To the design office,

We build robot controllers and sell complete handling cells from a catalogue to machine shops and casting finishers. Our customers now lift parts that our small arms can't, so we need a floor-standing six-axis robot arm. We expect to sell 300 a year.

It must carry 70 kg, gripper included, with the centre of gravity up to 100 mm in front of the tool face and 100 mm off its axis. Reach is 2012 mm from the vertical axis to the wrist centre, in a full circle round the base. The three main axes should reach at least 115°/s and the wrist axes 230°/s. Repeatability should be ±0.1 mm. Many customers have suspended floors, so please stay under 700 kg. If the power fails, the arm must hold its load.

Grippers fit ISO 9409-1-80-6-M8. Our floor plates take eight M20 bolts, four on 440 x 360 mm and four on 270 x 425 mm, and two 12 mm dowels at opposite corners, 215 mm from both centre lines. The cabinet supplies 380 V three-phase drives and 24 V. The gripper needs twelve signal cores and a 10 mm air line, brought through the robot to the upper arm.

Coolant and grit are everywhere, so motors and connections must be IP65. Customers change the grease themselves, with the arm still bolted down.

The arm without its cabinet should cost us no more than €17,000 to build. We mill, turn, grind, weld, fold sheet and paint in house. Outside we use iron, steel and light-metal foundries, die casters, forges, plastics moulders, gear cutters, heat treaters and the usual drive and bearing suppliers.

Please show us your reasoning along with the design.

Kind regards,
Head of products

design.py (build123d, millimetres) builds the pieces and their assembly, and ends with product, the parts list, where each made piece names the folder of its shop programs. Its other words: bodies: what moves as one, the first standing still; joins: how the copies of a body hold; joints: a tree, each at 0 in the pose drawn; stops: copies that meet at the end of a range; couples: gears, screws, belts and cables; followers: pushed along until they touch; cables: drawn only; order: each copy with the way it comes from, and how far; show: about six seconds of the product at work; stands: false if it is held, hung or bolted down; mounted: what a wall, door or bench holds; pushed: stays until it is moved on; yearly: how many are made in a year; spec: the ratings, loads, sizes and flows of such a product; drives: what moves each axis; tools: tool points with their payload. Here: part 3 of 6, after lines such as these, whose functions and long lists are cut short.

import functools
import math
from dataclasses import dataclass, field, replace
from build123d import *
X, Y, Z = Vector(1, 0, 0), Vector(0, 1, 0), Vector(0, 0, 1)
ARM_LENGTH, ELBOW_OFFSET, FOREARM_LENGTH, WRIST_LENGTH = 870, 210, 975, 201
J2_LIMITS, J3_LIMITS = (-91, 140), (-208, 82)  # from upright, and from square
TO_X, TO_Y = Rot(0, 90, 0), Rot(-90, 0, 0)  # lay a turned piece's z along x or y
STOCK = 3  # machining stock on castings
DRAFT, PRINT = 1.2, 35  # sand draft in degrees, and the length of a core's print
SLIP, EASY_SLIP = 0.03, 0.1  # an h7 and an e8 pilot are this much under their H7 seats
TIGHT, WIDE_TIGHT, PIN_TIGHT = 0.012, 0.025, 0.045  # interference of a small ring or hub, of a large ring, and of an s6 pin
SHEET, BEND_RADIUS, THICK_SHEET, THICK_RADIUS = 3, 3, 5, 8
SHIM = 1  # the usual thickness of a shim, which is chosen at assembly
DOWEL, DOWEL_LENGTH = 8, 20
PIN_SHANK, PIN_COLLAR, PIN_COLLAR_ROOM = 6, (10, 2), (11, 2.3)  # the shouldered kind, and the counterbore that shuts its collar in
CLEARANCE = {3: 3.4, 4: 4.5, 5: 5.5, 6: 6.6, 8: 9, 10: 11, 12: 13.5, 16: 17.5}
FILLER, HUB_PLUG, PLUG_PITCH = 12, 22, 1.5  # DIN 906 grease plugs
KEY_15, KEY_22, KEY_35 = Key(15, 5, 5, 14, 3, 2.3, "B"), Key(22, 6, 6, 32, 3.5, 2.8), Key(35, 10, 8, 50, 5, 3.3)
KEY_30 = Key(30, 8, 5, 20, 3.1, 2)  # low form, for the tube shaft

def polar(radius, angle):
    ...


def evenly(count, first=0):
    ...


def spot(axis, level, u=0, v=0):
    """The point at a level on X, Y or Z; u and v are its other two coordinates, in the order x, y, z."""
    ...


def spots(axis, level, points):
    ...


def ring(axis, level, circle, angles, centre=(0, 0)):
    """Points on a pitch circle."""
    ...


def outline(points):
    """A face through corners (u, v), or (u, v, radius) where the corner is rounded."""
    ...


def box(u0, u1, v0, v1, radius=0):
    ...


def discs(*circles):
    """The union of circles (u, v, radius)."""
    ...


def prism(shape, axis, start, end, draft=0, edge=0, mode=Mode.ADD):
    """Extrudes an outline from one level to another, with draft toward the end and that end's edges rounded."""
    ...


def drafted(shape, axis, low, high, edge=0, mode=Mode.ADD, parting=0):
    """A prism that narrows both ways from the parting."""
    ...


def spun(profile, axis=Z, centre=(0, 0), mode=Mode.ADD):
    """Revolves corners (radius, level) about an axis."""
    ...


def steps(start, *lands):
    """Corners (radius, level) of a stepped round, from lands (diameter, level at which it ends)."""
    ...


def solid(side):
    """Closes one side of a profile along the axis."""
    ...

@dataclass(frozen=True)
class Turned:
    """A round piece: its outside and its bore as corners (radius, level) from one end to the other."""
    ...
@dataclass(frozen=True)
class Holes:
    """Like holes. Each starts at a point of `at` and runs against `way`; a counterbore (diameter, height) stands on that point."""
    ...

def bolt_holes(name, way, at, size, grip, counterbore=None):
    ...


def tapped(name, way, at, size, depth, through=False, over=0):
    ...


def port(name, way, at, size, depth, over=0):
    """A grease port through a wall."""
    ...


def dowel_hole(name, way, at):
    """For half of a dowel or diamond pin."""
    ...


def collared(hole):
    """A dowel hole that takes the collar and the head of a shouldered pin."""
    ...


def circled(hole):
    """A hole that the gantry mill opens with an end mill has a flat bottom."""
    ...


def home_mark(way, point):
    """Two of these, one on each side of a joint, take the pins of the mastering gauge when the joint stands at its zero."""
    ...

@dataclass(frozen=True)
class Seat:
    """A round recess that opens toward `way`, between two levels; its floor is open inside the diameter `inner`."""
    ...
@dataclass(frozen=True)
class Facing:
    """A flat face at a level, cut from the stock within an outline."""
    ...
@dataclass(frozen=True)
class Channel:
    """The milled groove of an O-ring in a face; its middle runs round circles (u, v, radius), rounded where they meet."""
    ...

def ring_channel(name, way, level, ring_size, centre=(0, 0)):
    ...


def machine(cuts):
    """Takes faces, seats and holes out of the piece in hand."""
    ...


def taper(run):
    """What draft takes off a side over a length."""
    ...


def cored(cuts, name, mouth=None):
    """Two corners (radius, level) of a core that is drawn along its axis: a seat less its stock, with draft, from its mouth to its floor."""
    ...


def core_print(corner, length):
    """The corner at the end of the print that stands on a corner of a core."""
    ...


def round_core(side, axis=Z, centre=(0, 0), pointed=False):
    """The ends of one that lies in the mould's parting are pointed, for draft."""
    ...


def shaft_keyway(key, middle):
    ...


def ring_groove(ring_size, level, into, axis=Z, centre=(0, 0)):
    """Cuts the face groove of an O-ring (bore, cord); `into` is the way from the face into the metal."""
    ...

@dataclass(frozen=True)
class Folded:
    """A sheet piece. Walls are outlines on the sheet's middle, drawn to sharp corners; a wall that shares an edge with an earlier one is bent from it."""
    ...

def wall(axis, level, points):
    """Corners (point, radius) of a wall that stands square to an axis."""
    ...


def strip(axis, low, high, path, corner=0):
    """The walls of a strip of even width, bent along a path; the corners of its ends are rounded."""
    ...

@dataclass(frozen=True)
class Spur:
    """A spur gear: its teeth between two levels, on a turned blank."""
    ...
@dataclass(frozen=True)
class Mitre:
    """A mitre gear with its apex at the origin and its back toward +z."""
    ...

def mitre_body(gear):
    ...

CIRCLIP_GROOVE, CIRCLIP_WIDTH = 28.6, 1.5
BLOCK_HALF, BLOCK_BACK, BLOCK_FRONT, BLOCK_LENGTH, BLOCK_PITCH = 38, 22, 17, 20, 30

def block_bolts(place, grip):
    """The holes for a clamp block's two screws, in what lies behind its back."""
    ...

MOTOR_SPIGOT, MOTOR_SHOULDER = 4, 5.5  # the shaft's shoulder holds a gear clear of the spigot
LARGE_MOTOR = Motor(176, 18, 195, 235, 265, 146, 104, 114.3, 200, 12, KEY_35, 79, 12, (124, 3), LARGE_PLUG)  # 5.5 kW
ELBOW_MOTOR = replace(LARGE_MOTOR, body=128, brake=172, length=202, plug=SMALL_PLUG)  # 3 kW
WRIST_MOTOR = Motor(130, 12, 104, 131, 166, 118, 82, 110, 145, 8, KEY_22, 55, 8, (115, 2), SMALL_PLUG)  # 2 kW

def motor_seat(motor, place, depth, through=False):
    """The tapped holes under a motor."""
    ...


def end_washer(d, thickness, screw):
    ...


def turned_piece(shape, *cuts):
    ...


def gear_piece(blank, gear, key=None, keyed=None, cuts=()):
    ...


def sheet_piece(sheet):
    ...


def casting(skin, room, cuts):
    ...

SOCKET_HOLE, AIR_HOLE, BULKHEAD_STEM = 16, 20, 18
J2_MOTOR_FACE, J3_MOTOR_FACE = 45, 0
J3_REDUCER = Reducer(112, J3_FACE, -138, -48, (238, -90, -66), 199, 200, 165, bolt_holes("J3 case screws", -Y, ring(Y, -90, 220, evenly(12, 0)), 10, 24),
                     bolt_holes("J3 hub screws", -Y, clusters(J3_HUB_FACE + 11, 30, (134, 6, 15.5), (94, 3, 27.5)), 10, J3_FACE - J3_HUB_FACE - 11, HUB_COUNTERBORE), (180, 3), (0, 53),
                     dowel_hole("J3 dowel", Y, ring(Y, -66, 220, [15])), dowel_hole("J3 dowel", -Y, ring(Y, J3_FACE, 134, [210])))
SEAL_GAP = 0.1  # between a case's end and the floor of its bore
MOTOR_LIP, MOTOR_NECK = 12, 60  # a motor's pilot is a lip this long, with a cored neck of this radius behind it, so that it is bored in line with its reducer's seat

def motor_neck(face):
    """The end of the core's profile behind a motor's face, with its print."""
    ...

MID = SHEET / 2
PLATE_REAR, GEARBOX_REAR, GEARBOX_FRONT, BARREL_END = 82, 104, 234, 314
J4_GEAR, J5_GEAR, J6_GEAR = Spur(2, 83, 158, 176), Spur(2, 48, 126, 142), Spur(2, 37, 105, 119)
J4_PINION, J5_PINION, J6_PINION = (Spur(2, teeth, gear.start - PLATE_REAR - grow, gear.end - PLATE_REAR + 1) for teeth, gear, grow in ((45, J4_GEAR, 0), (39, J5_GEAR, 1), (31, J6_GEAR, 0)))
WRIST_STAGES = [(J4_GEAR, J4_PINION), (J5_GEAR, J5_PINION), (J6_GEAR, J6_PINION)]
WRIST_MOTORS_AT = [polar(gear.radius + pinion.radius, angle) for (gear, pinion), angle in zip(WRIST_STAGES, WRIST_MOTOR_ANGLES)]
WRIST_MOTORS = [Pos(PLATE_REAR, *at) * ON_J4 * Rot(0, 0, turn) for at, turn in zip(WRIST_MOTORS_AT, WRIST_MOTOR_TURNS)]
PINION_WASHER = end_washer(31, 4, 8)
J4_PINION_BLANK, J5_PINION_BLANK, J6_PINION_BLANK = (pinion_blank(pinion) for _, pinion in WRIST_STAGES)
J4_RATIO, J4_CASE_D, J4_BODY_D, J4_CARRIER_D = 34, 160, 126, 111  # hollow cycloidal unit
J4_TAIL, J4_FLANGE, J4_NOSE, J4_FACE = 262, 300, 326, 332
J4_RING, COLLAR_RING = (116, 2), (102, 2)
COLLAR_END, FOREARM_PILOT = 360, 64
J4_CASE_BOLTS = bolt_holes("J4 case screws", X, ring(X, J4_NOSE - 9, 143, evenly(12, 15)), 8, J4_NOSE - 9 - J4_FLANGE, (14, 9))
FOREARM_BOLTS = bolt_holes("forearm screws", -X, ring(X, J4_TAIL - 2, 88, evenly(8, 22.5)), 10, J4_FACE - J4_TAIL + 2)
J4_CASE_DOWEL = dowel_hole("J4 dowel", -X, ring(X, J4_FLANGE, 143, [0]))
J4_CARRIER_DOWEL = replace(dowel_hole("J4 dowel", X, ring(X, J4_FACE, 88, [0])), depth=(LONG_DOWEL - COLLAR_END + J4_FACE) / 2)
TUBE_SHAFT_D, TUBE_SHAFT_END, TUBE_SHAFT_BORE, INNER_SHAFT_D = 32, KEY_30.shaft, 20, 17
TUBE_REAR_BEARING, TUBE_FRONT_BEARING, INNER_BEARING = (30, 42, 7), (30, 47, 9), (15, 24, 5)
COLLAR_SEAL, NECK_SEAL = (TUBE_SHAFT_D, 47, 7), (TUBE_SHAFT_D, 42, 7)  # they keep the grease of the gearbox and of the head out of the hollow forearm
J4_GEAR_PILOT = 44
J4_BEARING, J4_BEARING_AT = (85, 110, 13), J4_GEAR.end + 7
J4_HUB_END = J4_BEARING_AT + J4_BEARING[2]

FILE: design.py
J4_GEAR_BLANK = Turned(steps(J4_GEAR.start, (J4_GEAR.tip, J4_GEAR.end), (92, J4_BEARING_AT), (J4_BEARING[0] + WIDE_TIGHT, J4_HUB_END)),
                       steps(J4_GEAR.start, (TUBE_REAR_BEARING[1], J4_GEAR.start + TUBE_REAR_BEARING[2]), (38, J4_GEAR.end - 5), (J4_GEAR_PILOT, J4_GEAR.end), (72, J4_HUB_END)))
J4_GEAR_BOLTS = bolt_holes("J4 gear screws", -Z, ring(Z, J4_GEAR.start, 57, evenly(6)), 6, J4_GEAR.end - J4_GEAR.start)
J4_GEAR_WEB = Holes("lightening holes", -Z, ring(Z, J4_GEAR.start, 124, evenly(6, 30)), 22, J4_GEAR.end - J4_GEAR.start)
J4_GEAR_THREADS = J4_GEAR_BOLTS.mate(J4_GEAR_BOLTS.depth, 6, 12, through=True)
J5_GEAR_BLANK = Turned(steps(J5_GEAR.start, (J5_GEAR.tip, J5_GEAR.end), (44, J4_GEAR.start - 2), (33.6, J4_GEAR.start)), steps(J5_GEAR.start, (TUBE_SHAFT_END, J4_GEAR.start)))  # its short nose bears on the bearing's inner ring, and the keyway cuts right through it
TUBE_REAR = J6_GEAR.end + 2
J6_GEAR_BLANK = Turned(steps(J6_GEAR.start, (J6_GEAR.tip, J6_GEAR.end), (17.8, TUBE_REAR)), steps(J6_GEAR.start, (KEY_15.shaft, TUBE_REAR)))
COLLAR = Turned(steps(J4_NOSE + 1, (J4_CASE_D, COLLAR_END), (FOREARM_PILOT - EASY_SLIP, COLLAR_END + 5)),
                steps(J4_NOSE + 1, (J4_CARRIER_D, J4_FACE), (34, COLLAR_END + 5 - COLLAR_SEAL[2] - 1), (COLLAR_SEAL[1], COLLAR_END + 5)), 1)
COLLAR_HOLES = bolt_holes("forearm screws", Z, ring(Z, COLLAR_END, 88, evenly(8, 22.5)), 10, COLLAR_END - J4_FACE)
COLLAR_DOWEL = Holes("J4 dowel", Z, ring(Z, COLLAR_END, 88, [0]), DOWEL, COLLAR_END - J4_FACE, "ream")
COLLAR_CHANNEL = ring_channel("the groove for the O-ring", Z, COLLAR_END, COLLAR_RING)


def make_j4_reducer_case():
    with BuildPart() as case:
        spun(Turned(steps(J4_TAIL, (J4_BODY_D - SLIP, J4_FLANGE), (J4_CASE_D - 0.4, J4_NOSE)), steps(J4_TAIL, (J4_CARRIER_D + 0.2, 285), (J4_CARRIER_D - 5.8, 305), (J4_CARRIER_D + 0.2, J4_NOSE))).profile, X)
        ring_groove(J4_RING, J4_TAIL, 1, X)
        machine([J4_CASE_BOLTS, J4_CASE_DOWEL])
    return case.part


def make_j4_reducer_carrier():
    with BuildPart() as carrier:
        spun(Turned(steps(J4_TAIL - 2, (J4_CARRIER_D - SLIP, 284.9), (J4_CARRIER_D - 6, 305.1), (J4_CARRIER_D - SLIP, J4_FACE)), steps(J4_TAIL - 2, (50.2, 290), (56.2, 310), (34, J4_FACE))).profile, X)
        ring_groove(COLLAR_RING, J4_FACE, -1, X)
        machine([FOREARM_BOLTS, J4_CARRIER_DOWEL])
    return carrier.part


def make_j4_reducer_input():
    z = J4_GEAR.end
    with BuildPart() as sleeve:
        spun(Turned(steps(z - 4, (J4_GEAR_PILOT - SLIP, z), (70, z + J4_GEAR_THREADS.depth), (50, 290.1), (56, 309.9)), steps(z - 4, (34, 309.9))).profile)
        machine([J4_GEAR_THREADS])
    return sleeve.part


def make_j4_gear():
    return gear_piece(J4_GEAR_BLANK, J4_GEAR, cuts=[J4_GEAR_BOLTS, J4_GEAR_WEB])


def make_j5_gear():
    return gear_piece(J5_GEAR_BLANK, J5_GEAR, KEY_30)


def make_j6_gear():
    return gear_piece(J6_GEAR_BLANK, J6_GEAR, KEY_15)


def make_j4_pinion():
    return gear_piece(J4_PINION_BLANK, J4_PINION, KEY_22)


def make_j5_pinion():
    return gear_piece(J5_PINION_BLANK, J5_PINION, KEY_22)


def make_j6_pinion():
    return gear_piece(J6_PINION_BLANK, J6_PINION, KEY_22)


def make_pinion_washer():
    return turned_piece(PINION_WASHER)


def make_j4_collar():
    return turned_piece(COLLAR, COLLAR_HOLES, COLLAR_DOWEL, COLLAR_CHANNEL)


# ---------------------------------------------------------------- elbow housing: x along J4, parted at y = -2

ELBOW_AT = (0, -ELBOW_OFFSET)
J3_MOTOR = Pos(0, J3_MOTOR_FACE, -ELBOW_OFFSET) * Rot(90, 0, 180)
ELBOW_RING_R, ELBOW_RING_FACE = 128, -102
GEARBOX_SIDE, GEARBOX_TOP, GEARBOX_WALL = -112, 98, 10
GEARBOX = [(GEARBOX_SIDE, -104, 18), (4, -106.5, 20), (20, -120, 20), (148, -117, 24), (148, -20, 40), (171, 30, 40), (171, 148, 26), (33, 151, 24), (20, GEARBOX_TOP + 3, 16), (GEARBOX_SIDE, GEARBOX_TOP, 12)]  # with draft
GEARBOX_LOBE = J4_GEAR.end + 19  # the corner round the J5 pinion ends here, with its inner wall well past the J4 gear
GEARBOX_NOSE = [*GEARBOX[:2], (32, -105.5, 30), (171, 36, 40), *GEARBOX[6:]]
GEARBOX_RIM = 18
BARREL = [(0, 226), (99, 226), (99, GEARBOX_FRONT + 5), (95, GEARBOX_FRONT + 8), (95, 298, 2), (91, 301), (91, BARREL_END + STOCK), (76, BARREL_END + STOCK + 1), (0, BARREL_END + STOCK + 1)]
WEB, WEB_NEAR, WEB_FAR = [(98, -256, 6), (137, -258, 6), (222, -108), (222, -90), (112, -90), (112, -130), (98, -146)], -75, 50
NECK = [(20, -130), (20, -88), (60, -100), (80, -118), (116, -118), (116, -90), (200, -90), (200, -125), (110, -230)]
STOP_LUG, STOP_LUG_FACE = [(110, -262), (142, -270, 3), (169, -224, 6), (189, -226, 3), (190, -160, 5), (168, -160, 8), (136, -204, 8), (110, -204)], -99
LUG_BACK, WEB_POCKET = WEB_NEAR + 6, [(128, -226, 6), (186, -126, 6), (128, -126, 6)]  # the web is a channel, open to the far side
SLANT = Rot(0, 28, 0)  # the side guard stands at this angle
GUARD_X, GUARD_PAD_END, GUARD_PAD_Z = 295, -158, (52, 104)
GUARD_SEAT = Facing("side guard", X, GUARD_X - THICK_SHEET / 2, box(GUARD_PAD_END - 2, GEARBOX_SIDE - 5, GUARD_PAD_Z[0] - 5, GUARD_PAD_Z[1] + 5), SLANT)
POSTS, SHELF_UNDER = [(186, -16), (218, -16)], 128
POINTER_PAD = box(228, 276, -14, 14, 5)
DRAIN_AT, DRAIN_FACE = (-22, -108), 248
WEB_BOSS = tapped("web boss", X, [Vector(216, DRAIN_AT[0], -143)], 8, 10)  # for a clamp of the tool's hose
J4_BOSS_R, J4_BOSS_END = 68, J4_BEARING_AT - 3  # the tube that holds the J4 gear's bearing
BARREL_FLOOR, CARRIER_ROOM = 250, J4_CARRIER_D + 3  # the wall under the J4 case is bored clear of the turning carrier, inside the O-ring
# one post with a soft sleeve stops J3 both ways: a flank of the lower arm meets it a degree beyond each limit
POST_D, POST_BOSS_D, POST_DEPTH, POST_SLEEVE, POST_SLEEVE_AT = 36, 64, 48, (56, 40), 182
POST_SLEEVE_BORE = 35  # it is stretched over the post
POST_AT = (Pos(0, -ELBOW_OFFSET) * Pos(*polar(231, sum(J3_LIMITS) / 2 + 90))).position
POST_SEAT = Seat("stop post", -Y, GEARBOX_SIDE, GEARBOX_SIDE + POST_DEPTH, POST_D, 0, (POST_AT.X, POST_AT.Y), cored=False)
STOP_POST = Turned(steps(-POST_SEAT.floor, (POST_D + PIN_TIGHT, POST_SLEEVE_AT + POST_SLEEVE[1]), (POST_D + 8, POST_SLEEVE_AT + POST_SLEEVE[1] + 5)), edge=1)

MOTOR_PLATE = [(GEARBOX_SIDE, 67, 7), (-134, 67, 10), (-134, -67, 10), (GEARBOX_SIDE, -67, 7), GEARBOX[0], (GEARBOX[1][0], *GEARBOX[0][1:]), *GEARBOX[2:]]
MOTOR_PLATE_BOLTS = bolt_holes("motor plate screws", -X, spots(X, PLATE_REAR + 9, [(-93, 83), (-98, -69), (34, -110), (135, -78), (138, 4), (161, 113), (36, 114), (-54, 86)]), 8, GEARBOX_REAR - PLATE_REAR - 9, (14, 9))  # outside the motors' O-rings
PLATE_DOWEL, PLATE_PIN = (dowel_hole("motor plate dowels", X, [spot(X, GEARBOX_REAR, *at)]) for at in ((-76, 85), (137, -24)))  # a dowel locates the plate, and a shouldered diamond pin clocks it
PLATE_PINS = [Plane(hole.at[0], x_dir=PLATE_PIN.at[0] - PLATE_DOWEL.at[0], z_dir=-X).offset(-hole.depth).location for hole in (PLATE_DOWEL, PLATE_PIN)]
CLIP_THREADS = tapped("clip screws", Y, spots(Y, GEARBOX[6][0], [((PLATE_REAR + GEARBOX_REAR) / 2, z) for z in (52, 88)]), 5, 11)  # for the user cable and the air hose
PINION_WAYS = [pinion.tip + 4 for _, pinion in WRIST_STAGES]
GEAR_ROOM = [(0, 0, J4_GEAR.tip / 2 + 4), *[(*at, way / 2 + 0.5) for at, way in zip(WRIST_MOTORS_AT, PINION_WAYS)]]  # the opening in the gearbox's rim
PLATE_CHANNEL = Channel("the groove for the O-ring", X, GEARBOX_REAR, [(u, v, r + 4) for u, v, r in GEAR_ROOM], 2)
MOTOR_PLATE_CUTS = [
    *[Seat("motor spigot", -X, PLATE_REAR, PLATE_REAR + MOTOR_SPIGOT + 1, WRIST_MOTOR.spigot, 0, at, cored=False) for at in WRIST_MOTORS_AT],
    *[Seat("pinion way", -X, PLATE_REAR + MOTOR_SPIGOT + 1, GEARBOX_REAR, d, 0, at, fit=False, cored=False) for d, at in zip(PINION_WAYS, WRIST_MOTORS_AT)],
    Seat("room for the end screw", X, GEARBOX_REAR, GEARBOX_REAR - 8, 24, fit=False, cored=False),
    PLATE_CHANNEL, MOTOR_PLATE_BOLTS, PLATE_DOWEL, collared(PLATE_PIN), CLIP_THREADS, *[motor_seat(WRIST_MOTOR, place, 15) for place in WRIST_MOTORS],
]
SIDE_GUARD_BOLTS = bolt_holes("side guard screws", X, spots(X, GUARD_X + THICK_SHEET / 2, [(-145, 66), (-145, 92)]), 6, THICK_SHEET)
HOOD_BRACKET_BOLTS = bolt_holes("hood bracket screws", -Y, spots(Y, GEARBOX_SIDE - SHEET, [(124, 88), (156, 88)]), 6, SHEET)
TRAY_BOLTS = bolt_holes("tray screws", Z, spots(Z, SHELF_UNDER + 2 * SHEET, [POSTS[0], (POSTS[0][0], -92)]), 6, SHEET)
POINTER_BOLTS = bolt_holes("pointer screws", Z, spots(Z, GEARBOX_TOP + SHEET, [(249, 0), (266, 0)]), 5, SHEET)
RING_REAR = J3_MOTOR_FACE - 2
HARNESS_BOLTS = bolt_holes("harness bracket screws", Y, spots(Y, RING_REAR + SHEET, [(-104, -242), (-100, -266)]), 6, SHEET)
ELBOW_EARTH = tapped("earth screw", Y, [Vector(-106, RING_REAR, 42 - ELBOW_OFFSET)], 5, 8)
GEARBOX_FILLER = port("gearbox grease", X, [Vector(GEARBOX_FRONT, 120, 105)], FILLER, GEARBOX_WALL + 2, over=1)
GEARBOX_DRAIN = port("gearbox drain", X, [spot(X, DRAIN_FACE, *DRAIN_AT)], FILLER, DRAIN_FACE - 228)
GEARBOX_LEVEL = port("gearbox level", X, [Vector(GEARBOX_LOBE, 104, -66)], FILLER, GEARBOX_WALL + 2, over=1)
J3_FILLER = port("J3 grease", -X, [Vector(8 - ELBOW_RING_R, -38, 28 - ELBOW_OFFSET)], FILLER, 44, over=8)
ELBOW_CUTS = [
    Seat("J3 flange", -Y, ELBOW_RING_FACE, J3_REDUCER.flange[2], J3_REDUCER.flange[0] + 4, 190, ELBOW_AT, fit=False),
    Seat("J3 case", -Y, J3_REDUCER.flange[2], J3_REDUCER.tail + SEAL_GAP, J3_REDUCER.body, 160, ELBOW_AT),
    Facing("J3 motor", Y, J3_MOTOR_FACE, box(-92, 92, -ELBOW_OFFSET - 92, 90 - ELBOW_OFFSET)),
    Seat("J3 motor", Y, J3_MOTOR_FACE, J3_MOTOR_FACE - MOTOR_LIP, LARGE_MOTOR.spigot, 96, ELBOW_AT),
    Facing("gearbox rim", -X, GEARBOX_REAR, [(-116, -107), (-2, -107), (-2, -122), (175, -122), (175, 152), (-116, 152)]),
    Facing("barrel", X, BARREL_END, box(-93, 93, -93, 93)),
    Seat("J4 flange", X, BARREL_END, J4_FLANGE, J4_CASE_D, 116, fit=False),
    Seat("J4 case", X, J4_FLANGE, J4_TAIL - SEAL_GAP, J4_BODY_D, 108),
    Seat("room for the J4 carrier", X, J4_TAIL - SEAL_GAP, BARREL_FLOOR - 2, CARRIER_ROOM, CARRIER_ROOM, fit=False, cored=False),
    Seat("J4 gear's bearing", X, J4_HUB_END + 2, J4_BOSS_END, J4_BEARING[1] - WIDE_TIGHT, J4_BEARING[1] - WIDE_TIGHT, fit=False, cored=False), POST_SEAT, GUARD_SEAT,
    J3_REDUCER.case_dowel.opposite(Pos(0, 0, -ELBOW_OFFSET)), J4_CASE_DOWEL.opposite(), home_mark(-X, (1 - ELBOW_RING_R, -58, -ELBOW_OFFSET)), home_mark(Y, (275, 95, 0)),
    J3_REDUCER.bolts.mate(J3_REDUCER.bolts.depth, 10, 20, Pos(0, 0, -ELBOW_OFFSET)), motor_seat(ELBOW_MOTOR, J3_MOTOR, 20),
    J4_CASE_BOLTS.mate(J4_CASE_BOLTS.depth, 8, 16), MOTOR_PLATE_BOLTS.mate(MOTOR_PLATE_BOLTS.depth, 8, 16), PLATE_DOWEL.opposite(), replace(PLATE_PIN.opposite(), d=PIN_SHANK),
    SIDE_GUARD_BOLTS.mate(THICK_SHEET, 6, 13, SLANT), HOOD_BRACKET_BOLTS.mate(SHEET, 6, 10), replace(TRAY_BOLTS, at=TRAY_BOLTS.at[:1]).mate(2 * SHEET, 6, 13), POINTER_BOLTS.mate(SHEET, 5, 9),
    HARNESS_BOLTS.mate(SHEET, 6, 11), ELBOW_EARTH, WEB_BOSS, GEARBOX_FILLER, GEARBOX_DRAIN, GEARBOX_LEVEL, J3_FILLER,
]


def gearbox_front(level, at_y):
    """Cuts the front of the gearbox in hand to a face that has draft from the parting, and passes a level at some y."""
    ridge = level + taper(at_y - RING_REAR)
    drafted(box(0, ridge, -200, 200), Y, -200, 200, mode=Mode.INTERSECT, parting=RING_REAR)

@functools.cache
def elbow_skin():
    with BuildPart() as skin:
        prism(GEARBOX, X, GEARBOX_REAR - STOCK, GEARBOX_LOBE + 5)
        gearbox_front(GEARBOX_LOBE, GEARBOX_LEVEL.at[0].Y)
        with BuildPart(mode=Mode.PRIVATE) as nose:
            prism(GEARBOX_NOSE, X, GEARBOX_LOBE - 10, GEARBOX_FRONT + 5)
            gearbox_front(GEARBOX_FRONT, GEARBOX_FILLER.at[0].Y)
            edges = [e for f in nose.faces() if f.normal_at().X > 0.9 for e in f.edges()]
            fillet([e for e in edges if edges.count(e) == 1], 8)
        add(nose.part)
        spun(BARREL, X)
        spun([(0, ELBOW_RING_FACE), (ELBOW_RING_R - 2, ELBOW_RING_FACE, 2), (ELBOW_RING_R, RING_REAR), (0, RING_REAR)], Y, ELBOW_AT)
        prism(box(-89, 89, -ELBOW_OFFSET - 89, 89 - ELBOW_OFFSET, 34), Y, RING_REAR, J3_MOTOR_FACE + STOCK, DRAFT)
        prism(NECK, Y, RING_REAR, WEB_NEAR + 1, DRAFT, 3)
        drafted(WEB, Y, WEB_NEAR, WEB_FAR, parting=RING_REAR)
        prism(STOP_LUG, Y, LUG_BACK, STOP_LUG_FACE, DRAFT, 2)
        prism([(108, -140, 8), (124, -116, 8), (208, -104), (204, -116), (128, -126, 4), (118, -142, 4), (130, -184), (118, -186)], Y, LUG_BACK, WEB_NEAR - 7, edge=2)  # the bead round the web
        prism([(70, -300), (92, -284), (102, -290, 3), (102, -332, 3), (80, -340, 3)], Y, LUG_BACK, ELBOW_RING_FACE + 1, DRAFT)  # the pad for the home mark
        for (x, y, z), r, edge in ((GEARBOX_DRAIN.at[0], 28, 9), (WEB_BOSS.at[0], 13, 3)):  # each boss runs on to the parting
            side = [(y - r, r, r - 1), (RING_REAR, r + taper(2 * r), 0), (RING_REAR + edge + 4, r - 1, edge + 1)]
            prism([(u, z + way * v, radius) for way in (-1, 1) for u, v, radius in side[::-way]], X, x - 2 * r, x, edge=edge)
        with BuildPart(mode=Mode.PRIVATE) as pad:
            grow = taper(GUARD_PAD_END)
            prism(box(GUARD_SEAT.level - 24 - grow, GUARD_SEAT.level + 1.5 + grow, GUARD_PAD_Z[0] - grow, GUARD_PAD_Z[1] + grow, 2 + grow), Y, RING_REAR, GUARD_PAD_END, DRAFT)
        add(SLANT * pad.part)
        prism(discs(*[(*post, 12) for post in POSTS]), Z, GEARBOX_TOP - 12, SHELF_UNDER, DRAFT)
        prism(POINTER_PAD, Z, 85, GEARBOX_TOP, DRAFT)
        prism(discs((*POST_SEAT.centre, POST_BOSS_D / 2 + taper(GEARBOX_SIDE))), Y, RING_REAR, GEARBOX_SIDE, DRAFT, 2)
    return skin.part


@functools.cache
def elbow_rooms():
    """The J3 bore, the gearbox, the barrel and the web's channel, each as its core leaves it, with its prints."""
    flange = cored(ELBOW_CUTS, "J3 flange", ELBOW_RING_FACE)
    bore = round_core([core_print(flange[0], -PRINT), *flange, *cored(ELBOW_CUTS, "J3 case"), (84.5, J3_REDUCER.tail + SEAL_GAP - STOCK), (84, -30, 6), (MOTOR_NECK, -30, 4), *motor_neck(J3_MOTOR_FACE)], Y, ELBOW_AT)
    widest, seat = GEARBOX_REAR + GEARBOX_RIM + 6, J4_BEARING[1] / 2
    with BuildPart() as gearbox:
        prism(discs(*[(u, v, r + 1) for u, v, r in GEAR_ROOM]), X, widest, GEARBOX_REAR - PRINT + 10, DRAFT)
        add(round_core([(54, GEARBOX_REAR - 2 * PRINT), (56, GEARBOX_REAR)], X, pointed=True))
        for shape, end in ((GEARBOX, GEARBOX_LOBE), (GEARBOX_NOSE, GEARBOX_FRONT)):
            with BuildSketch(mode=Mode.PRIVATE) as inside:
                add(outline(shape))
                offset(amount=2 - GEARBOX_WALL)
            prism(inside.sketch, X, widest, end - GEARBOX_WALL - 2, DRAFT)
        prism(box(DRAIN_AT[0] - 12, DRAIN_AT[0] + 12, DRAIN_AT[1] - 10, -60, 10), X, widest, 228, DRAFT)  # the sump
        prism(box(GEARBOX_SIDE, GEARBOX_SIDE + 19, 72, 104), X, widest - 1, 166, DRAFT, mode=Mode.SUBTRACT)  # a pad behind the hood bracket's screws
        (x, z), r = POST_SEAT.centre, POST_BOSS_D / 2 - 3
        prism([(x - r, z - r), (GEARBOX_FRONT, z - r), (GEARBOX_FRONT, z + r + taper(2 * r)), (x - r, z + r, r)], Y, GEARBOX_SIDE, POST_SEAT.floor + 8, mode=Mode.SUBTRACT)  # the post's boss
        spun(solid([(82, 200), (80, BARREL_FLOOR, 4)]), X)
        # the bearing's boss has a cast lead-in, and the barrel's core a peg
        spun(solid([(J4_BOSS_R + 1.5, BARREL_FLOOR + 2), (J4_BOSS_R, J4_BOSS_END, 2), (seat + 2, J4_BOSS_END), (seat - STOCK, J4_BOSS_END + STOCK + 2), (24, J4_BOSS_END + STOCK), (22, J4_BOSS_END - 25)]), X, mode=Mode.SUBTRACT)
    with BuildPart() as barrel:  # its box is parted along its axis, so its shoulders slope
        case, room = J4_BODY_D / 2 - STOCK, CARRIER_ROOM / 2 - STOCK
        spun([(0, J4_BOSS_END - PRINT), (seat - STOCK, J4_BOSS_END - PRINT), (seat - STOCK, J4_HUB_END + 1), (seat + 5, J4_HUB_END + 2), (seat + 5, BARREL_FLOOR - 1), (room, BARREL_FLOOR), (room, J4_TAIL + STOCK - 0.5), (case, J4_TAIL + STOCK),
                    (case, J4_FLANGE + STOCK - 0.5), (J4_CASE_D / 2 - STOCK, J4_FLANGE + STOCK + 0.5), (J4_CASE_D / 2 - STOCK, BARREL_END + 2 * PRINT), (0, BARREL_END + 2 * PRINT + 8)], X)
        drafted(box(J4_HUB_END + 8, 240, -19, 19, 8), Z, -J4_BOSS_R - 4, J4_BOSS_R + 4)  # two windows let the grease reach the reducer
    with BuildPart() as channel:
        prism(WEB_POCKET, Y, WEB_FAR, WEB_NEAR + 13, DRAFT)
        prism(WEB_POCKET, Y, WEB_FAR, WEB_FAR + 2 * PRINT, DRAFT)
    return [bore, gearbox.part, barrel.part, channel.part]


def make_elbow_housing():
    return casting(elbow_skin(), elbow_rooms(), ELBOW_CUTS)


def make_stop_post():
    return turned_piece(STOP_POST)


def make_motor_plate():
    with BuildPart() as plate:
        prism(MOTOR_PLATE, X, PLATE_REAR, GEARBOX_REAR)
        machine(MOTOR_PLATE_CUTS)
    return plate.part


def make_plate_ring():
    """An O-ring as it lies in the motor plate's groove"""
    path = Pos((PLATE_CHANNEL.level + PLATE_CHANNEL.floor) / 2) * Plane.YZ.location * PLATE_CHANNEL.shape.face().outer_wire()
    with BuildPart() as cord:
        with BuildSketch(Plane(path @ 0, z_dir=path % 0)):
            Circle(PLATE_CHANNEL.cord / 2)
        sweep(path=path)
    return cord.part


# the bracket that holds the harness behind the J3 reducer
ELBOW_BLOCK = Plane((-139, -16, -310), x_dir=-X, z_dir=Y).location
HARNESS_SHELF, HARNESS_X, HARNESS_Y = ELBOW_BLOCK.position.Z - BLOCK_BACK - MID, (-181, -92), (RING_REAR + MID, -29)
ELBOW_BLOCK_BOLTS = block_bolts(ELBOW_BLOCK, SHEET)
CLIP_REACH, CLIP_WIDTH, CLIP_BAND = 14, 12, 1.6
CLIPS = {name: Plane(p, x_dir=way, z_dir=Y).location for name, p, way in zip(("user", "air"), CLIP_THREADS.at, (X, -X))}
HARNESS_BRACKET = Folded(
    [wall(Y, HARNESS_Y[0], [(HARNESS_X[0], HARNESS_SHELF), (HARNESS_X[1], HARNESS_SHELF), (HARNESS_X[1], -232, 3), (-124, -232, 8), (HARNESS_X[0], -282, 8)]),
     wall(Z, HARNESS_SHELF, [(HARNESS_X[0], HARNESS_Y[0]), (HARNESS_X[1], HARNESS_Y[0]), (HARNESS_X[1], HARNESS_Y[1], 4), (HARNESS_X[0], HARNESS_Y[1], 4)])],
    [HARNESS_BOLTS, ELBOW_BLOCK_BOLTS], [wall(Y, HARNESS_Y[0], box(-172, -106, -324, -294, 6))])


@functools.cache
def make_p_clip(d):
    """A lined steel band round a line of diameter d that runs along y; its two ears lie on z = 0, under a screw on the z axis"""
    half, middle = CLIP_WIDTH / 2, d / 2 + CLIP_BAND
    with BuildPart() as clip:
        prism(discs((CLIP_REACH, middle, middle)), Y, -half, half)
        prism(box(-half, CLIP_REACH, -half, half, 1), Z, 0, CLIP_BAND)
        prism(discs((CLIP_REACH, middle, d / 2)), Y, -half, half, mode=Mode.SUBTRACT)
        spun(solid(steps(0, (CLEARANCE[5], CLIP_BAND))), mode=Mode.SUBTRACT)
    return clip.part


def make_harness_bracket():
    return sheet_piece(HARNESS_BRACKET)


GUARD_END_Y, GUARD_SHELF_Z = -333, 36
SIDE_GUARD = Folded(
    [wall(X, GUARD_X, [(GUARD_END_Y, -60), (GUARD_END_Y, 110), (-322, 110), (-282, 149, 8), (-191, 150, 8), (-171, 108, 6), (-120, 107, 3), (-120, GUARD_SHELF_Z), (-272, GUARD_SHELF_Z), (-303, GUARD_SHELF_Z, 12), (-303, -60, 3)]),
     wall(Y, GUARD_END_Y, [(GUARD_X, -60), (GUARD_X, 110), (247, 110, 6), (245, 77, 2), (220, 107, 6), (180, 86, 6), (212, 14, 3), (197, -7, 6), (242, -60, 6)]),
     wall(Z, GUARD_SHELF_Z, [(GUARD_X, -120), (GUARD_X, -272), (268, -272, 3), (225, -165, 6), (225, -120, 3)])],
    [SIDE_GUARD_BOLTS, Holes("clamp holes", -Y, spots(Y, GUARD_END_Y - THICK_SHEET / 2, [(193, 78), (219, 93), (214, -1), (256, -46)]), 5.5, THICK_SHEET)],
    thickness=THICK_SHEET, radius=THICK_RADIUS)

SHELF_Z, SHELF_X, TAB_Y, TAB_X, HOOD_FAR = SHELF_UNDER + MID, (100, 228), GEARBOX_SIDE - MID, (114, 166), 2
HOOD_BRACKET = Folded(
    [wall(Z, SHELF_Z, [(SHELF_X[0], TAB_Y, 3), (TAB_X[0], TAB_Y), (TAB_X[1], TAB_Y), (SHELF_X[1], TAB_Y), (SHELF_X[1], -106), (SHELF_X[1], -48), (SHELF_X[1], HOOD_FAR, 3), (SHELF_X[0], HOOD_FAR, 3), (SHELF_X[0], -52), (SHELF_X[0], -72)]),
     wall(Y, TAB_Y, [(TAB_X[0], SHELF_Z), (TAB_X[1], SHELF_Z), (TAB_X[1], 79, 4), (TAB_X[0], 79, 4)]),
     strip(Y, -106, -48, [(SHELF_X[1], SHELF_Z), (264, 96)])[0],
     [(Vector(SHELF_X[0] - run * math.cos(math.radians(12)), y, SHELF_Z - run * math.sin(math.radians(12))), 0) for run, y in
      ((0, -52), (36, -52), (36, -55), (44, -55), (44, -52), (54, -52), (54, -55), (60, -55), (60, -48), (72, -48), (72, -76), (60, -76), (60, -69), (54, -69), (54, -72), (44, -72), (44, -69), (36, -69), (36, -72), (0, -72))]],
    [HOOD_BRACKET_BOLTS, TRAY_BOLTS.mate(SHEET, CLEARANCE[6], SHEET, kind="drill")])

TRAY_Z, TRAY_X, TRAY_Y, TRAY_TOP = SHELF_Z + SHEET, (106, 222), (TAB_Y + 1, HOOD_FAR - MID), 176
HOOD_ROOM = 1.4  # the hood is screwed to the far wall of the tray, and stands clear of the near one by more than their bends scatter
HOOD_Y, HOOD_TOP, HOOD_SKIRT, HOOD_X = (TRAY_Y[0] - SHEET - HOOD_ROOM, TRAY_Y[1] + SHEET), 183.5, 148, (98, 230)
HOOD_BOLTS = bolt_holes("hood screws", Y, spots(Y, HOOD_Y[1] + MID, [(x, 162) for x in (120, 160, 200)]), 3, SHEET)
USER_OUTLET, AIR_OUTLET = (-80, 157), (-36, 157)
HOOD_TRAY = Folded(
    [wall(Z, TRAY_Z, [(TRAY_X[0], TRAY_Y[0]), (TRAY_X[1] - 8, TRAY_Y[0]), (TRAY_X[1], -102), (TRAY_X[1], -12), (TRAY_X[1] - 8, TRAY_Y[1]), (TRAY_X[0], TRAY_Y[1])]),
     *[wall(Y, y, [(TRAY_X[0], TRAY_Z), (TRAY_X[1] - 8, TRAY_Z), (TRAY_X[1] - 8, TRAY_TOP, 3), (TRAY_X[0], TRAY_TOP, 3)]) for y in TRAY_Y],
     wall(X, TRAY_X[1], [(-102, TRAY_Z), (-12, TRAY_Z), (-12, TRAY_TOP, 3), (-102, TRAY_TOP, 3)])],
    [TRAY_BOLTS, HOOD_BOLTS.mate(SHEET, 3, SHEET, through=True),
     Holes("user socket", X, [spot(X, TRAY_X[1] + MID, *USER_OUTLET)], SOCKET_HOLE + 0.3, SHEET), Holes("air port", X, [spot(X, TRAY_X[1] + MID, *AIR_OUTLET)], AIR_HOLE + 0.3, SHEET)])
HOOD = Folded(
    [wall(Z, HOOD_TOP, [(HOOD_X[0], HOOD_Y[0]), (HOOD_X[1], HOOD_Y[0]), (HOOD_X[1], HOOD_Y[1]), (HOOD_X[0], HOOD_Y[1])]),
     wall(Y, HOOD_Y[0], [(HOOD_X[0], HOOD_TOP), (HOOD_X[1], HOOD_TOP), (276, 137, 4), (256, 114, 4), (220, HOOD_SKIRT, 8), (HOOD_X[0], HOOD_SKIRT, 3)]),
     wall(Y, HOOD_Y[1], [(HOOD_X[0], HOOD_TOP), (HOOD_X[1], HOOD_TOP), (HOOD_X[1], HOOD_SKIRT, 3), (HOOD_X[0], HOOD_SKIRT, 3)])],
    [HOOD_BOLTS])
POINTER = Folded(strip(Y, -10, 10, [(240, GEARBOX_TOP + MID), (369, GEARBOX_TOP + MID), (376, 83)], 2), [POINTER_BOLTS])  # the home mark of J4


def make_side_guard():
    return sheet_piece(SIDE_GUARD)


def make_hood_bracket():
    return sheet_piece(HOOD_BRACKET)


def make_hood_tray():
    return sheet_piece(HOOD_TRAY)


def make_hood():
    return sheet_piece(HOOD)


def make_j4_pointer():
    return sheet_piece(POINTER)


# ---------------------------------------------------------------- wrist gearing: levels from the wrist centre

LARGE_MITRE = Mitre(2.5, 26, 11, 30, 64, 45, KEY_30)
SMALL_MITRE = Mitre(2, 20, 9, 14, 29, 30, KEY_15)
MITRE_SHAFT, SMALL_SHIM, LARGE_SHIM = KEY_15.shaft + TIGHT, (KEY_15.shaft + 0.1, 21, SHIM), (KEY_30.shaft + 0.1, 36, SHIM)  # the hubs of the J6 train are pressed on
LARGE_KEY_AT, SMALL_KEY_AT = LARGE_MITRE.back - KEY_30.length / 2 - 0.5, SMALL_MITRE.front + KEY_15.length / 2 + 0.5
SET_SCREW, SET_SCREW_AT = (5, 6), 45  # it stands clear of the J5 carrier, where a key reaches it
MITRE_SET_SCREW = tapped("set screw", Y, [Vector(0, LARGE_MITRE.hub / 2, SET_SCREW_AT)], SET_SCREW[0], 9, through=True)
CROSS_BEARING, STEADY_BEARING, IDLER_BEARING, CHEEK_BEARING, CHEEK_SEAL = (15, 35, 11), (15, 21, 4), (12, 28, 8), (65, 85, 10), (65, 85, 10)
CROSS_BEARING_END = SMALL_MITRE.mount + CROSS_BEARING[2]  # each small mitre gear has such a bearing right behind it; that of the inner shaft sits in the large gear
HEAD_SIDE, CHEEK_INNER, CHEEK_FACE, COVER_TOP = 46, 50, 72, 104
FIRST_SPUR, IDLER, LAST_SPUR = (Spur(1.5, teeth, 75, 87) for teeth in (36, 33, 24))
IDLER_X = FIRST_SPUR.radius + IDLER.radius
CROSS_X = IDLER_X + IDLER.radius + LAST_SPUR.radius
SPUR_KEY_AT = FIRST_SPUR.end - KEY_15.length / 2 - 0.5
CARTRIDGE_PILOT, CARTRIDGE_RING, CARTRIDGE_D = 45, (61, 1.5), CHEEK_BEARING[0] + WIDE_TIGHT
CARTRIDGE_BORE = steps(SMALL_MITRE.mount, (CROSS_BEARING[1], CROSS_BEARING_END), (30, CHEEK_FACE - CROSS_BEARING[2]), (CROSS_BEARING[1], CHEEK_FACE))
CARTRIDGE = Turned([*steps(SMALL_MITRE.mount, (CARTRIDGE_PILOT - SLIP, HEAD_SIDE), (CARTRIDGE_D, CHEEK_FACE - 2)), (CARTRIDGE_D / 2 - 1.2, CHEEK_FACE)], CARTRIDGE_BORE)  # the cone leads the seal on
CARTRIDGE_BOLTS = bolt_holes("cartridge screws", Z, ring(Z, CHEEK_FACE - 8, 54, evenly(6, 30)), 4, CHEEK_FACE - 8 - HEAD_SIDE, (7.5, 8))
NOSE_FLANGE_D, NOSE_FLANGE = 61, (CHEEK_FACE - 8, CHEEK_FACE - 4.5)  # the second cartridge is slimmer, and leaves the wrist housing its walls
NOSE_CARTRIDGE = Turned(steps(SMALL_MITRE.mount, (CARTRIDGE_PILOT - SLIP, NOSE_FLANGE[0]), (NOSE_FLANGE_D, NOSE_FLANGE[1]), (44, CHEEK_FACE)), CARTRIDGE_BORE)
NOSE_CARTRIDGE_BOLTS = bolt_holes("cartridge screws", Z, ring(Z, NOSE_FLANGE[1], 53, evenly(6, 30)), 4, NOSE_FLANGE[1] - NOSE_FLANGE[0])
SPACER = Turned(steps(CROSS_BEARING_END, (21, CHEEK_FACE - CROSS_BEARING[2])), steps(CROSS_BEARING_END, (KEY_15.shaft + 0.2, CHEEK_FACE - CROSS_BEARING[2])), 0)
END_SCREW = 5
SHAFT_WASHER = end_washer(19, 3, END_SCREW)
CROSS_SHAFT = Turned(steps(SMALL_MITRE.front + 0.5, (MITRE_SHAFT, FIRST_SPUR.end - 0.5)))
CROSS_THREADS = [tapped("end screw", Z * side, [Z * z], END_SCREW, 10) for side, z in ((-1, CROSS_SHAFT.outside[0][1]), (1, CROSS_SHAFT.outside[-1][1]))]
FIRST_BLANK, LAST_BLANK = (Turned(steps(CHEEK_FACE, (SMALL_SHIM[1], CHEEK_FACE + 1), (29, gear.start), (gear.tip, gear.end)), steps(CHEEK_FACE, (KEY_15.shaft, gear.end))) for gear in (FIRST_SPUR, LAST_SPUR))
IDLER_BEARING_AT = IDLER.end - IDLER_BEARING[2]
IDLER_BLANK = Turned(steps(IDLER.start, (IDLER.tip, IDLER.end)), steps(IDLER.start, (24, IDLER_BEARING_AT), (IDLER_BEARING[1] - TIGHT, IDLER.end)))
STUD_PILOT, IDLER_WASHER = 10, (6.4, 18, 1.6)
IDLER_STUD = Turned(steps(CHEEK_FACE - 2.8, (STUD_PILOT - 0.02, CHEEK_FACE), (16, IDLER_BEARING_AT), (IDLER_BEARING[0] - 0.01, IDLER.end - 0.3)), steps(CHEEK_FACE - 2.8, (CLEARANCE[6], IDLER.end - 0.3)), 0.3)

NOSE_BEARING_AT = FOREARM_LENGTH - CROSS_BEARING_END
TUBE_FRONT = NOSE_BEARING_AT - 0.5
NECK_BEARING_AT = FOREARM_LENGTH - LARGE_MITRE.mount - 2 * TUBE_FRONT_BEARING[2]
NECK_SEAL_AT = NECK_BEARING_AT - NECK_SEAL[2] - 1
STEADY_AT = TUBE_FRONT - 86  # a third bearing shortens the inner shaft's span, which then whirls above 4000 rpm; its seals close the tube's bore
CIRCLIP_AT = J5_GEAR.start - SHIM - CIRCLIP_WIDTH  # a shim under the circlip takes up the tube's play
# A wave spring pushes the inner shaft's rear bearing outward with 60 N, the way of the mitre's thrust, and so keeps the front bearing on its seat; 0.6 of error in the lengths is 12 N.
SPRING_SEAT, SPRING_GAP, SPRING_FREE, SPRING_RATE = TUBE_REAR + INNER_BEARING[2], 3, 6, 20
SPRING_SIZE, SPRING_TURNS, SPRING_WAVES, SPRING_PRESS = (20, 23.5, 0.25), 3, 4, 0.2  # bore, outside, thickness
TUBE_STEP = J4_GEAR.start + TUBE_REAR_BEARING[2] + 2  # the rear end, with its groove and keyway, passes clear through the collar's seal, and a cone follows
TUBE_SHAFT = Turned([*steps(TUBE_REAR, (TUBE_SHAFT_END, CIRCLIP_AT - 0.1), (CIRCLIP_GROOVE, J5_GEAR.start - SHIM), (TUBE_SHAFT_END, TUBE_STEP)), *steps(TUBE_STEP + 4, (TUBE_SHAFT_D, NECK_BEARING_AT), (TUBE_SHAFT_END, TUBE_FRONT))],
                    steps(TUBE_REAR, (INNER_BEARING[1], SPRING_SEAT + SPRING_GAP), (TUBE_SHAFT_BORE, STEADY_AT - 2), (STEADY_BEARING[1], TUBE_FRONT)), 0.3)
TUBE_KEYS = (J5_GEAR.start + 15, FOREARM_LENGTH - LARGE_KEY_AT)
INNER_REAR, INNER_FRONT = J6_GEAR.start + 0.5, FOREARM_LENGTH - SMALL_MITRE.front - 0.5
INNER_SHAFT = Turned(steps(INNER_REAR, (MITRE_SHAFT, TUBE_REAR + INNER_BEARING[2]), (INNER_SHAFT_D, STEADY_AT), (MITRE_SHAFT, INNER_FRONT)), edge=0.3)
INNER_KEYS = (INNER_REAR + KEY_15.length / 2, FOREARM_LENGTH - SMALL_KEY_AT)
INNER_THREADS = [tapped("end screw", Z * side, [Z * z], END_SCREW, 10) for side, z in ((-1, INNER_REAR), (1, INNER_FRONT))]
SHAFT_SLEEVE = Turned(steps(STEADY_AT + STEADY_BEARING[2], (18, NOSE_BEARING_AT)), steps(STEADY_AT + STEADY_BEARING[2], (KEY_15.shaft + 0.2, NOSE_BEARING_AT)), 0)


@functools.cache
def make_mitre(gear):
    with BuildPart() as mitre:
        mitre_body(gear)
        machine([MITRE_SET_SCREW, Seat("bearing", -Z, gear.front, CROSS_BEARING_END, CROSS_BEARING[1])] * (gear is LARGE_MITRE))
    return mitre.part


def shaft_piece(shape, key, key_middles, cuts=()):
    with BuildPart() as shaft:
        spun(shape.profile)
        for middle in key_middles:
            shaft_keyway(key, middle)
        machine(cuts)
    return shaft.part


def make_tube_shaft():
    return shaft_piece(TUBE_SHAFT, KEY_30, TUBE_KEYS)


def make_inner_shaft():
    return shaft_piece(INNER_SHAFT, KEY_15, INNER_KEYS, INNER_THREADS)


def make_wave_spring():
    """Crest-to-crest turns of flat wire."""
    bore, outer, t = SPRING_SIZE
    rise, step = (SPRING_GAP + SPRING_PRESS - t) / SPRING_TURNS, 45 / SPRING_WAVES
    with BuildPart() as spring:
        for turn in range(SPRING_TURNS):
            for half in range(2 * SPRING_WAVES):
                shares = (0, 0, 0.5, 1, 1)[::(-1) ** (turn + half)]
                loft([Rot(0, 0, (4 * half + k) * step) * Plane.XZ.location * outline(box(bore / 2, outer / 2, (turn + share) * rise, (turn + share) * rise + t)) for k, share in enumerate(shares)], ruled=True)
    return spring.part


def make_cross_shaft():
    return shaft_piece(CROSS_SHAFT, KEY_15, (SMALL_KEY_AT, SPUR_KEY_AT), CROSS_THREADS)


def make_cartridge():
    return turned_piece(CARTRIDGE, CARTRIDGE_BOLTS)


def make_nose_cartridge():
    return turned_piece(NOSE_CARTRIDGE, NOSE_CARTRIDGE_BOLTS)


def make_shaft_sleeve():
    return turned_piece(SHAFT_SLEEVE)


def make_spacer():
    return turned_piece(SPACER)

def make_shaft_washer():
    return turned_piece(SHAFT_WASHER)


def make_idler_stud():
    return turned_piece(IDLER_STUD)


def make_first_spur():
    return gear_piece(FIRST_BLANK, FIRST_SPUR, KEY_15)


def make_idler():
    return gear_piece(IDLER_BLANK, IDLER)


def make_last_spur():
    return gear_piece(LAST_BLANK, LAST_SPUR, KEY_15)


# ---------------------------------------------------------------- J5 and J6 reducers: cycloidal units, 57:1

WRIST_RATIO = 57
J5_FACE, J5_OUTER, J5_CARRIER_D, J5_PILOT = -52, -116, 160, 72
J5_FLANGE, J5_BODY_D, DISC_D = (-88, -104), 190, 236
J5_RING, DISC_RING, J5_CARRIER_RING, BONDED_SEAL = (191, 2), (191, 2), (80, 2), (10.7, 16, 1.5)
J5_CARRIER_BOLTS = bolt_holes("J5 carrier screws", -Y, ring(Y, J5_OUTER + 9.5, 130, evenly(9, 0)), 10, J5_FACE - J5_OUTER - 9.5, (17, 9.5))
DISC_CIRCLE, DISC_ANGLES = 209, [*evenly(16), 78.75, 258.75]
J5_CASE_HOLES = bolt_holes("disc screws", -Y, ring(Y, J5_FLANGE[1], DISC_CIRCLE, DISC_ANGLES), 8, J5_FLANGE[0] - J5_FLANGE[1])
J5_CASE_DOWEL, J5_CARRIER_DOWEL = dowel_hole("J5 dowel", Y, ring(Y, J5_FLANGE[0], DISC_CIRCLE, [11.25])), dowel_hole("J5 dowel", Y, ring(Y, J5_FACE, 130, [180]))
J5_END, J5_ROOM = -150, -LARGE_MITRE.mount - 5  # the carrier's outer end, and the floor of its room for the mitre gear
J5_WAY = Holes("J5 grease way", Y, ring(Y, J5_FACE + 4, 61, [90]), 6, J5_FACE + 4 - J5_END)  # grease that is pumped in at the cap leaves through the forearm's head

NOSE_FACE, NOSE_D, J6_STEP, J6_BODY_D, J6_NOSE, J6_FACE, J6_CARRIER_D, J6_PILOT = 130, 144, 150, 128, 170, 179, 100, 84
J6_SEAM = 161  # where the two halves of the J6 case meet
J6_RING = (88, 2)
J6_CASE_BOLTS = bolt_holes("J6 case screws", X, ring(X, 160, 114, [a + half for a in (45, 75, 105, 135) for half in (0, 180)]), 6, 160 - NOSE_FACE, (10.5, J6_NOSE - 160))
FLANGE_D, FLANGE_BACK, FLANGE_SPIGOT, TOOL_CIRCLE, TOOL_PIN = 134, J6_NOSE + 2, (100, 7), 80, 90
FLANGE_BOLTS = bolt_holes("flange screws", Z, ring(Z, WRIST_LENGTH - 11, 76, evenly(6, TOOL_PIN)[1:]), 10, WRIST_LENGTH - 11 - J6_FACE, (17, 11))  # between the tool's screws
J6_CASE_DOWEL, J6_CARRIER_DOWEL = dowel_hole("J6 dowel", -X, ring(X, NOSE_FACE, 114, [60])), dowel_hole("J6 dowel", Z, ring(Z, J6_FACE, TOOL_CIRCLE, [TOOL_PIN]))
J6_CARRIER_THREADS = FLANGE_BOLTS.mate(FLANGE_BOLTS.depth, 10, 17)
J6_INPUT_END = 160
J6_PORT = port("J6 carrier port", Z, [Z * J6_FACE], HUB_PLUG, J6_FACE - J6_INPUT_END)  # an anvil backs the input shaft through it while the mitre gear is pressed on
J6_INPUT_THREAD = tapped("end screw", -Z, [Z * (SMALL_MITRE.front + 0.5)], END_SCREW, 10)


def make_j5_reducer_case():
    near, far = J5_FLANGE
    with BuildPart() as case:
        spun(Turned(steps(-60, (J5_BODY_D - SLIP, near), (DISC_D, far), (J5_BODY_D - SLIP, far - 7)), steps(-60, (J5_CARRIER_D + 0.2, -78), (J5_CARRIER_D - 7.8, -96), (J5_CARRIER_D + 0.2, far - 7))).profile, Y)
        ring_groove(J5_RING, near, -1, Y)
        ring_groove(DISC_RING, far, 1, Y)
        machine([J5_CASE_HOLES, J5_CASE_DOWEL])
    return case.part


def make_j5_reducer_carrier():
    with BuildPart() as carrier:
        spun(Turned(steps(J5_FACE + 4, (J5_PILOT - SLIP, J5_FACE), (J5_CARRIER_D, -77.9), (J5_CARRIER_D - 8, -96.1), (J5_CARRIER_D, J5_OUTER), (108, J5_END)),
                    steps(J5_FACE + 4, (50, J5_ROOM), (30.2, -120), (36.2, -140), (20, J5_END))).profile, Y)
        ring_groove(J5_CARRIER_RING, J5_FACE, -1, Y)
        machine([J5_CARRIER_BOLTS, J5_CARRIER_DOWEL, J5_WAY])
    return carrier.part


def make_j5_reducer_input():
    return shaft_piece(Turned(steps(CROSS_BEARING_END + 0.5, (KEY_30.shaft - 0.01, LARGE_MITRE.mount), (36, -J5_ROOM - 0.1), (30, 120.1), (36, 139.9))), KEY_30, [LARGE_KEY_AT])


def make_j6_reducer_case():
    with BuildPart() as case:
        spun(Turned(steps(NOSE_FACE - 4, (J6_PILOT - SLIP, NOSE_FACE), (NOSE_D, J6_STEP), (J6_BODY_D, J6_NOSE)),
                    steps(NOSE_FACE - 4, (20.2, 136), (J6_CARRIER_D + 0.2, 148), (J6_CARRIER_D - 7.8, 158), (J6_CARRIER_D + 0.2, J6_NOSE)), 0.8).profile, X)
        ring_groove(J6_RING, NOSE_FACE, 1, X)
        spun([(J6_BODY_D / 2 - 0.6, J6_SEAM), (J6_BODY_D / 2, J6_SEAM - 0.6), (J6_BODY_D / 2, J6_SEAM + 0.6)], X, mode=Mode.SUBTRACT)
        machine([J6_CASE_BOLTS, J6_CASE_DOWEL])
    return case.part


def make_j6_reducer_carrier():
    with BuildPart() as carrier:
        spun(Turned(steps(136.1, (J6_CARRIER_D - SLIP, 147.9), (J6_CARRIER_D - 8, 158.1), (J6_CARRIER_D - SLIP, J6_FACE))).profile)
        spun(solid(steps(136.1, (26.2, J6_INPUT_END))), mode=Mode.SUBTRACT)
        machine([J6_CARRIER_THREADS, collared(J6_CARRIER_DOWEL), J6_PORT])
    return carrier.part


def make_j6_reducer_input():
    return shaft_piece(Turned(steps(SMALL_MITRE.front + 0.5, (MITRE_SHAFT, SMALL_MITRE.mount), (20, 136.1 - CROSS_X), (26, J6_INPUT_END - 0.1 - CROSS_X))), KEY_15, [SMALL_KEY_AT], [J6_INPUT_THREAD])


# ---------------------------------------------------------------- forearm: x along J4, parted at z = 0

ROOT_R, ROOT_END, TUBE_R, FOREARM_WALL = 75, 412, 48, 8
RIB_END, RIB_HALF, SIDE_RIB_HALF = 556, 10, 16
BOSSES, BOSS_TOP = (581, 762), 65
HEAD_AT, HEAD_R, HEAD_FRONT, HEAD_FLANGE = (FOREARM_LENGTH, 0), 58, FOREARM_LENGTH + 43, -37
FRONT_BORE, END_CAP = 70, 6
FOREARM_SIDE = [(ROOT_R, COLLAR_END - STOCK), (ROOT_R, ROOT_END - 3, 3), (TUBE_R, ROOT_END, 5), (TUBE_R, 812, 120), (39, 872, 150), (36, 925), (36, 950)]
FOREARM_ROOM = [(29, 330), (29, 400, 10), (TUBE_R - FOREARM_WALL, 428, 10), (TUBE_R - FOREARM_WALL, 806, 60), (28, 860, 20), (17.5, 875, 6), (17.5, 945)]
BOSS_THREADS = tapped("top bosses", Z, [Vector(x, 0, BOSS_TOP) for x in BOSSES], 8, 12)
HEAD_CHANNEL = ring_channel("the groove for the O-ring", Y, HEAD_SIDE, CARTRIDGE_RING, HEAD_AT)
HEAD_PORTS = [port("head grease", Z * side, [Vector(FOREARM_LENGTH - 10, 0, side * (HEAD_R - 3))], FILLER, HEAD_R - FRONT_BORE / 2, over=4) for side in (-1, 1)]
J5_MARK = Vector(polar(1, 101.25)[0], 0, polar(1, 101.25)[1])  # the way to both home marks of J5, between two of the disc's screws
FOREARM_CUTS = [
    Facing("root", -X, COLLAR_END, box(-84, 84, -84, 84)),
    Seat("collar pilot", -X, COLLAR_END, COLLAR_END + 6, FOREARM_PILOT, 56, cored=False),
    Seat("front bore", X, HEAD_FRONT, FOREARM_LENGTH - 37, FRONT_BORE, 38),
    Seat("neck bearings", X, FOREARM_LENGTH - 37, NECK_BEARING_AT, TUBE_FRONT_BEARING[1], 38),
    Seat("neck seal", X, NECK_BEARING_AT, NECK_SEAL_AT, NECK_SEAL[1], 38, cored=False),
    Seat("way of the tube shaft", X, NECK_SEAL_AT, NECK_SEAL_AT - 12, TUBE_SHAFT_D + 6, 33, fit=False, cored=False),
    Facing("J5 flange", -Y, J5_FACE, box(FOREARM_LENGTH - 84, FOREARM_LENGTH + 84, -84, 84)),
    Seat("J5 pilot", -Y, J5_FACE, -14, J5_PILOT, 60, HEAD_AT),
    Facing("head side", Y, HEAD_SIDE, box(FOREARM_LENGTH - 62, FOREARM_LENGTH + 50, -62, 62)),
    Seat("cartridge", Y, HEAD_SIDE, 20, CARTRIDGE_PILOT, 36, HEAD_AT),
    FOREARM_BOLTS.mate(COLLAR_END - J4_TAIL + 2, 10, 24), J5_CARRIER_BOLTS.mate(J5_CARRIER_BOLTS.depth, 10, HEAD_FLANGE + 1 - J5_FACE, Pos(FOREARM_LENGTH, 0, 0), through=True),
    CARTRIDGE_BOLTS.mate(CARTRIDGE_BOLTS.depth, 4, 8.2, Pos(FOREARM_LENGTH, 0, 0) * TO_Y), HEAD_CHANNEL, BOSS_THREADS, *HEAD_PORTS,
    J4_CARRIER_DOWEL.opposite(Pos(COLLAR_END - J4_FACE, 0, 0)), circled(J5_CARRIER_DOWEL.opposite(Pos(FOREARM_LENGTH, 0, 0))),
    home_mark(Y, (392, ROOT_R + 2, 0)), home_mark(J5_MARK, J5_MARK * J5_CARRIER_D / 2 + Vector(FOREARM_LENGTH, -45, 0)),
]
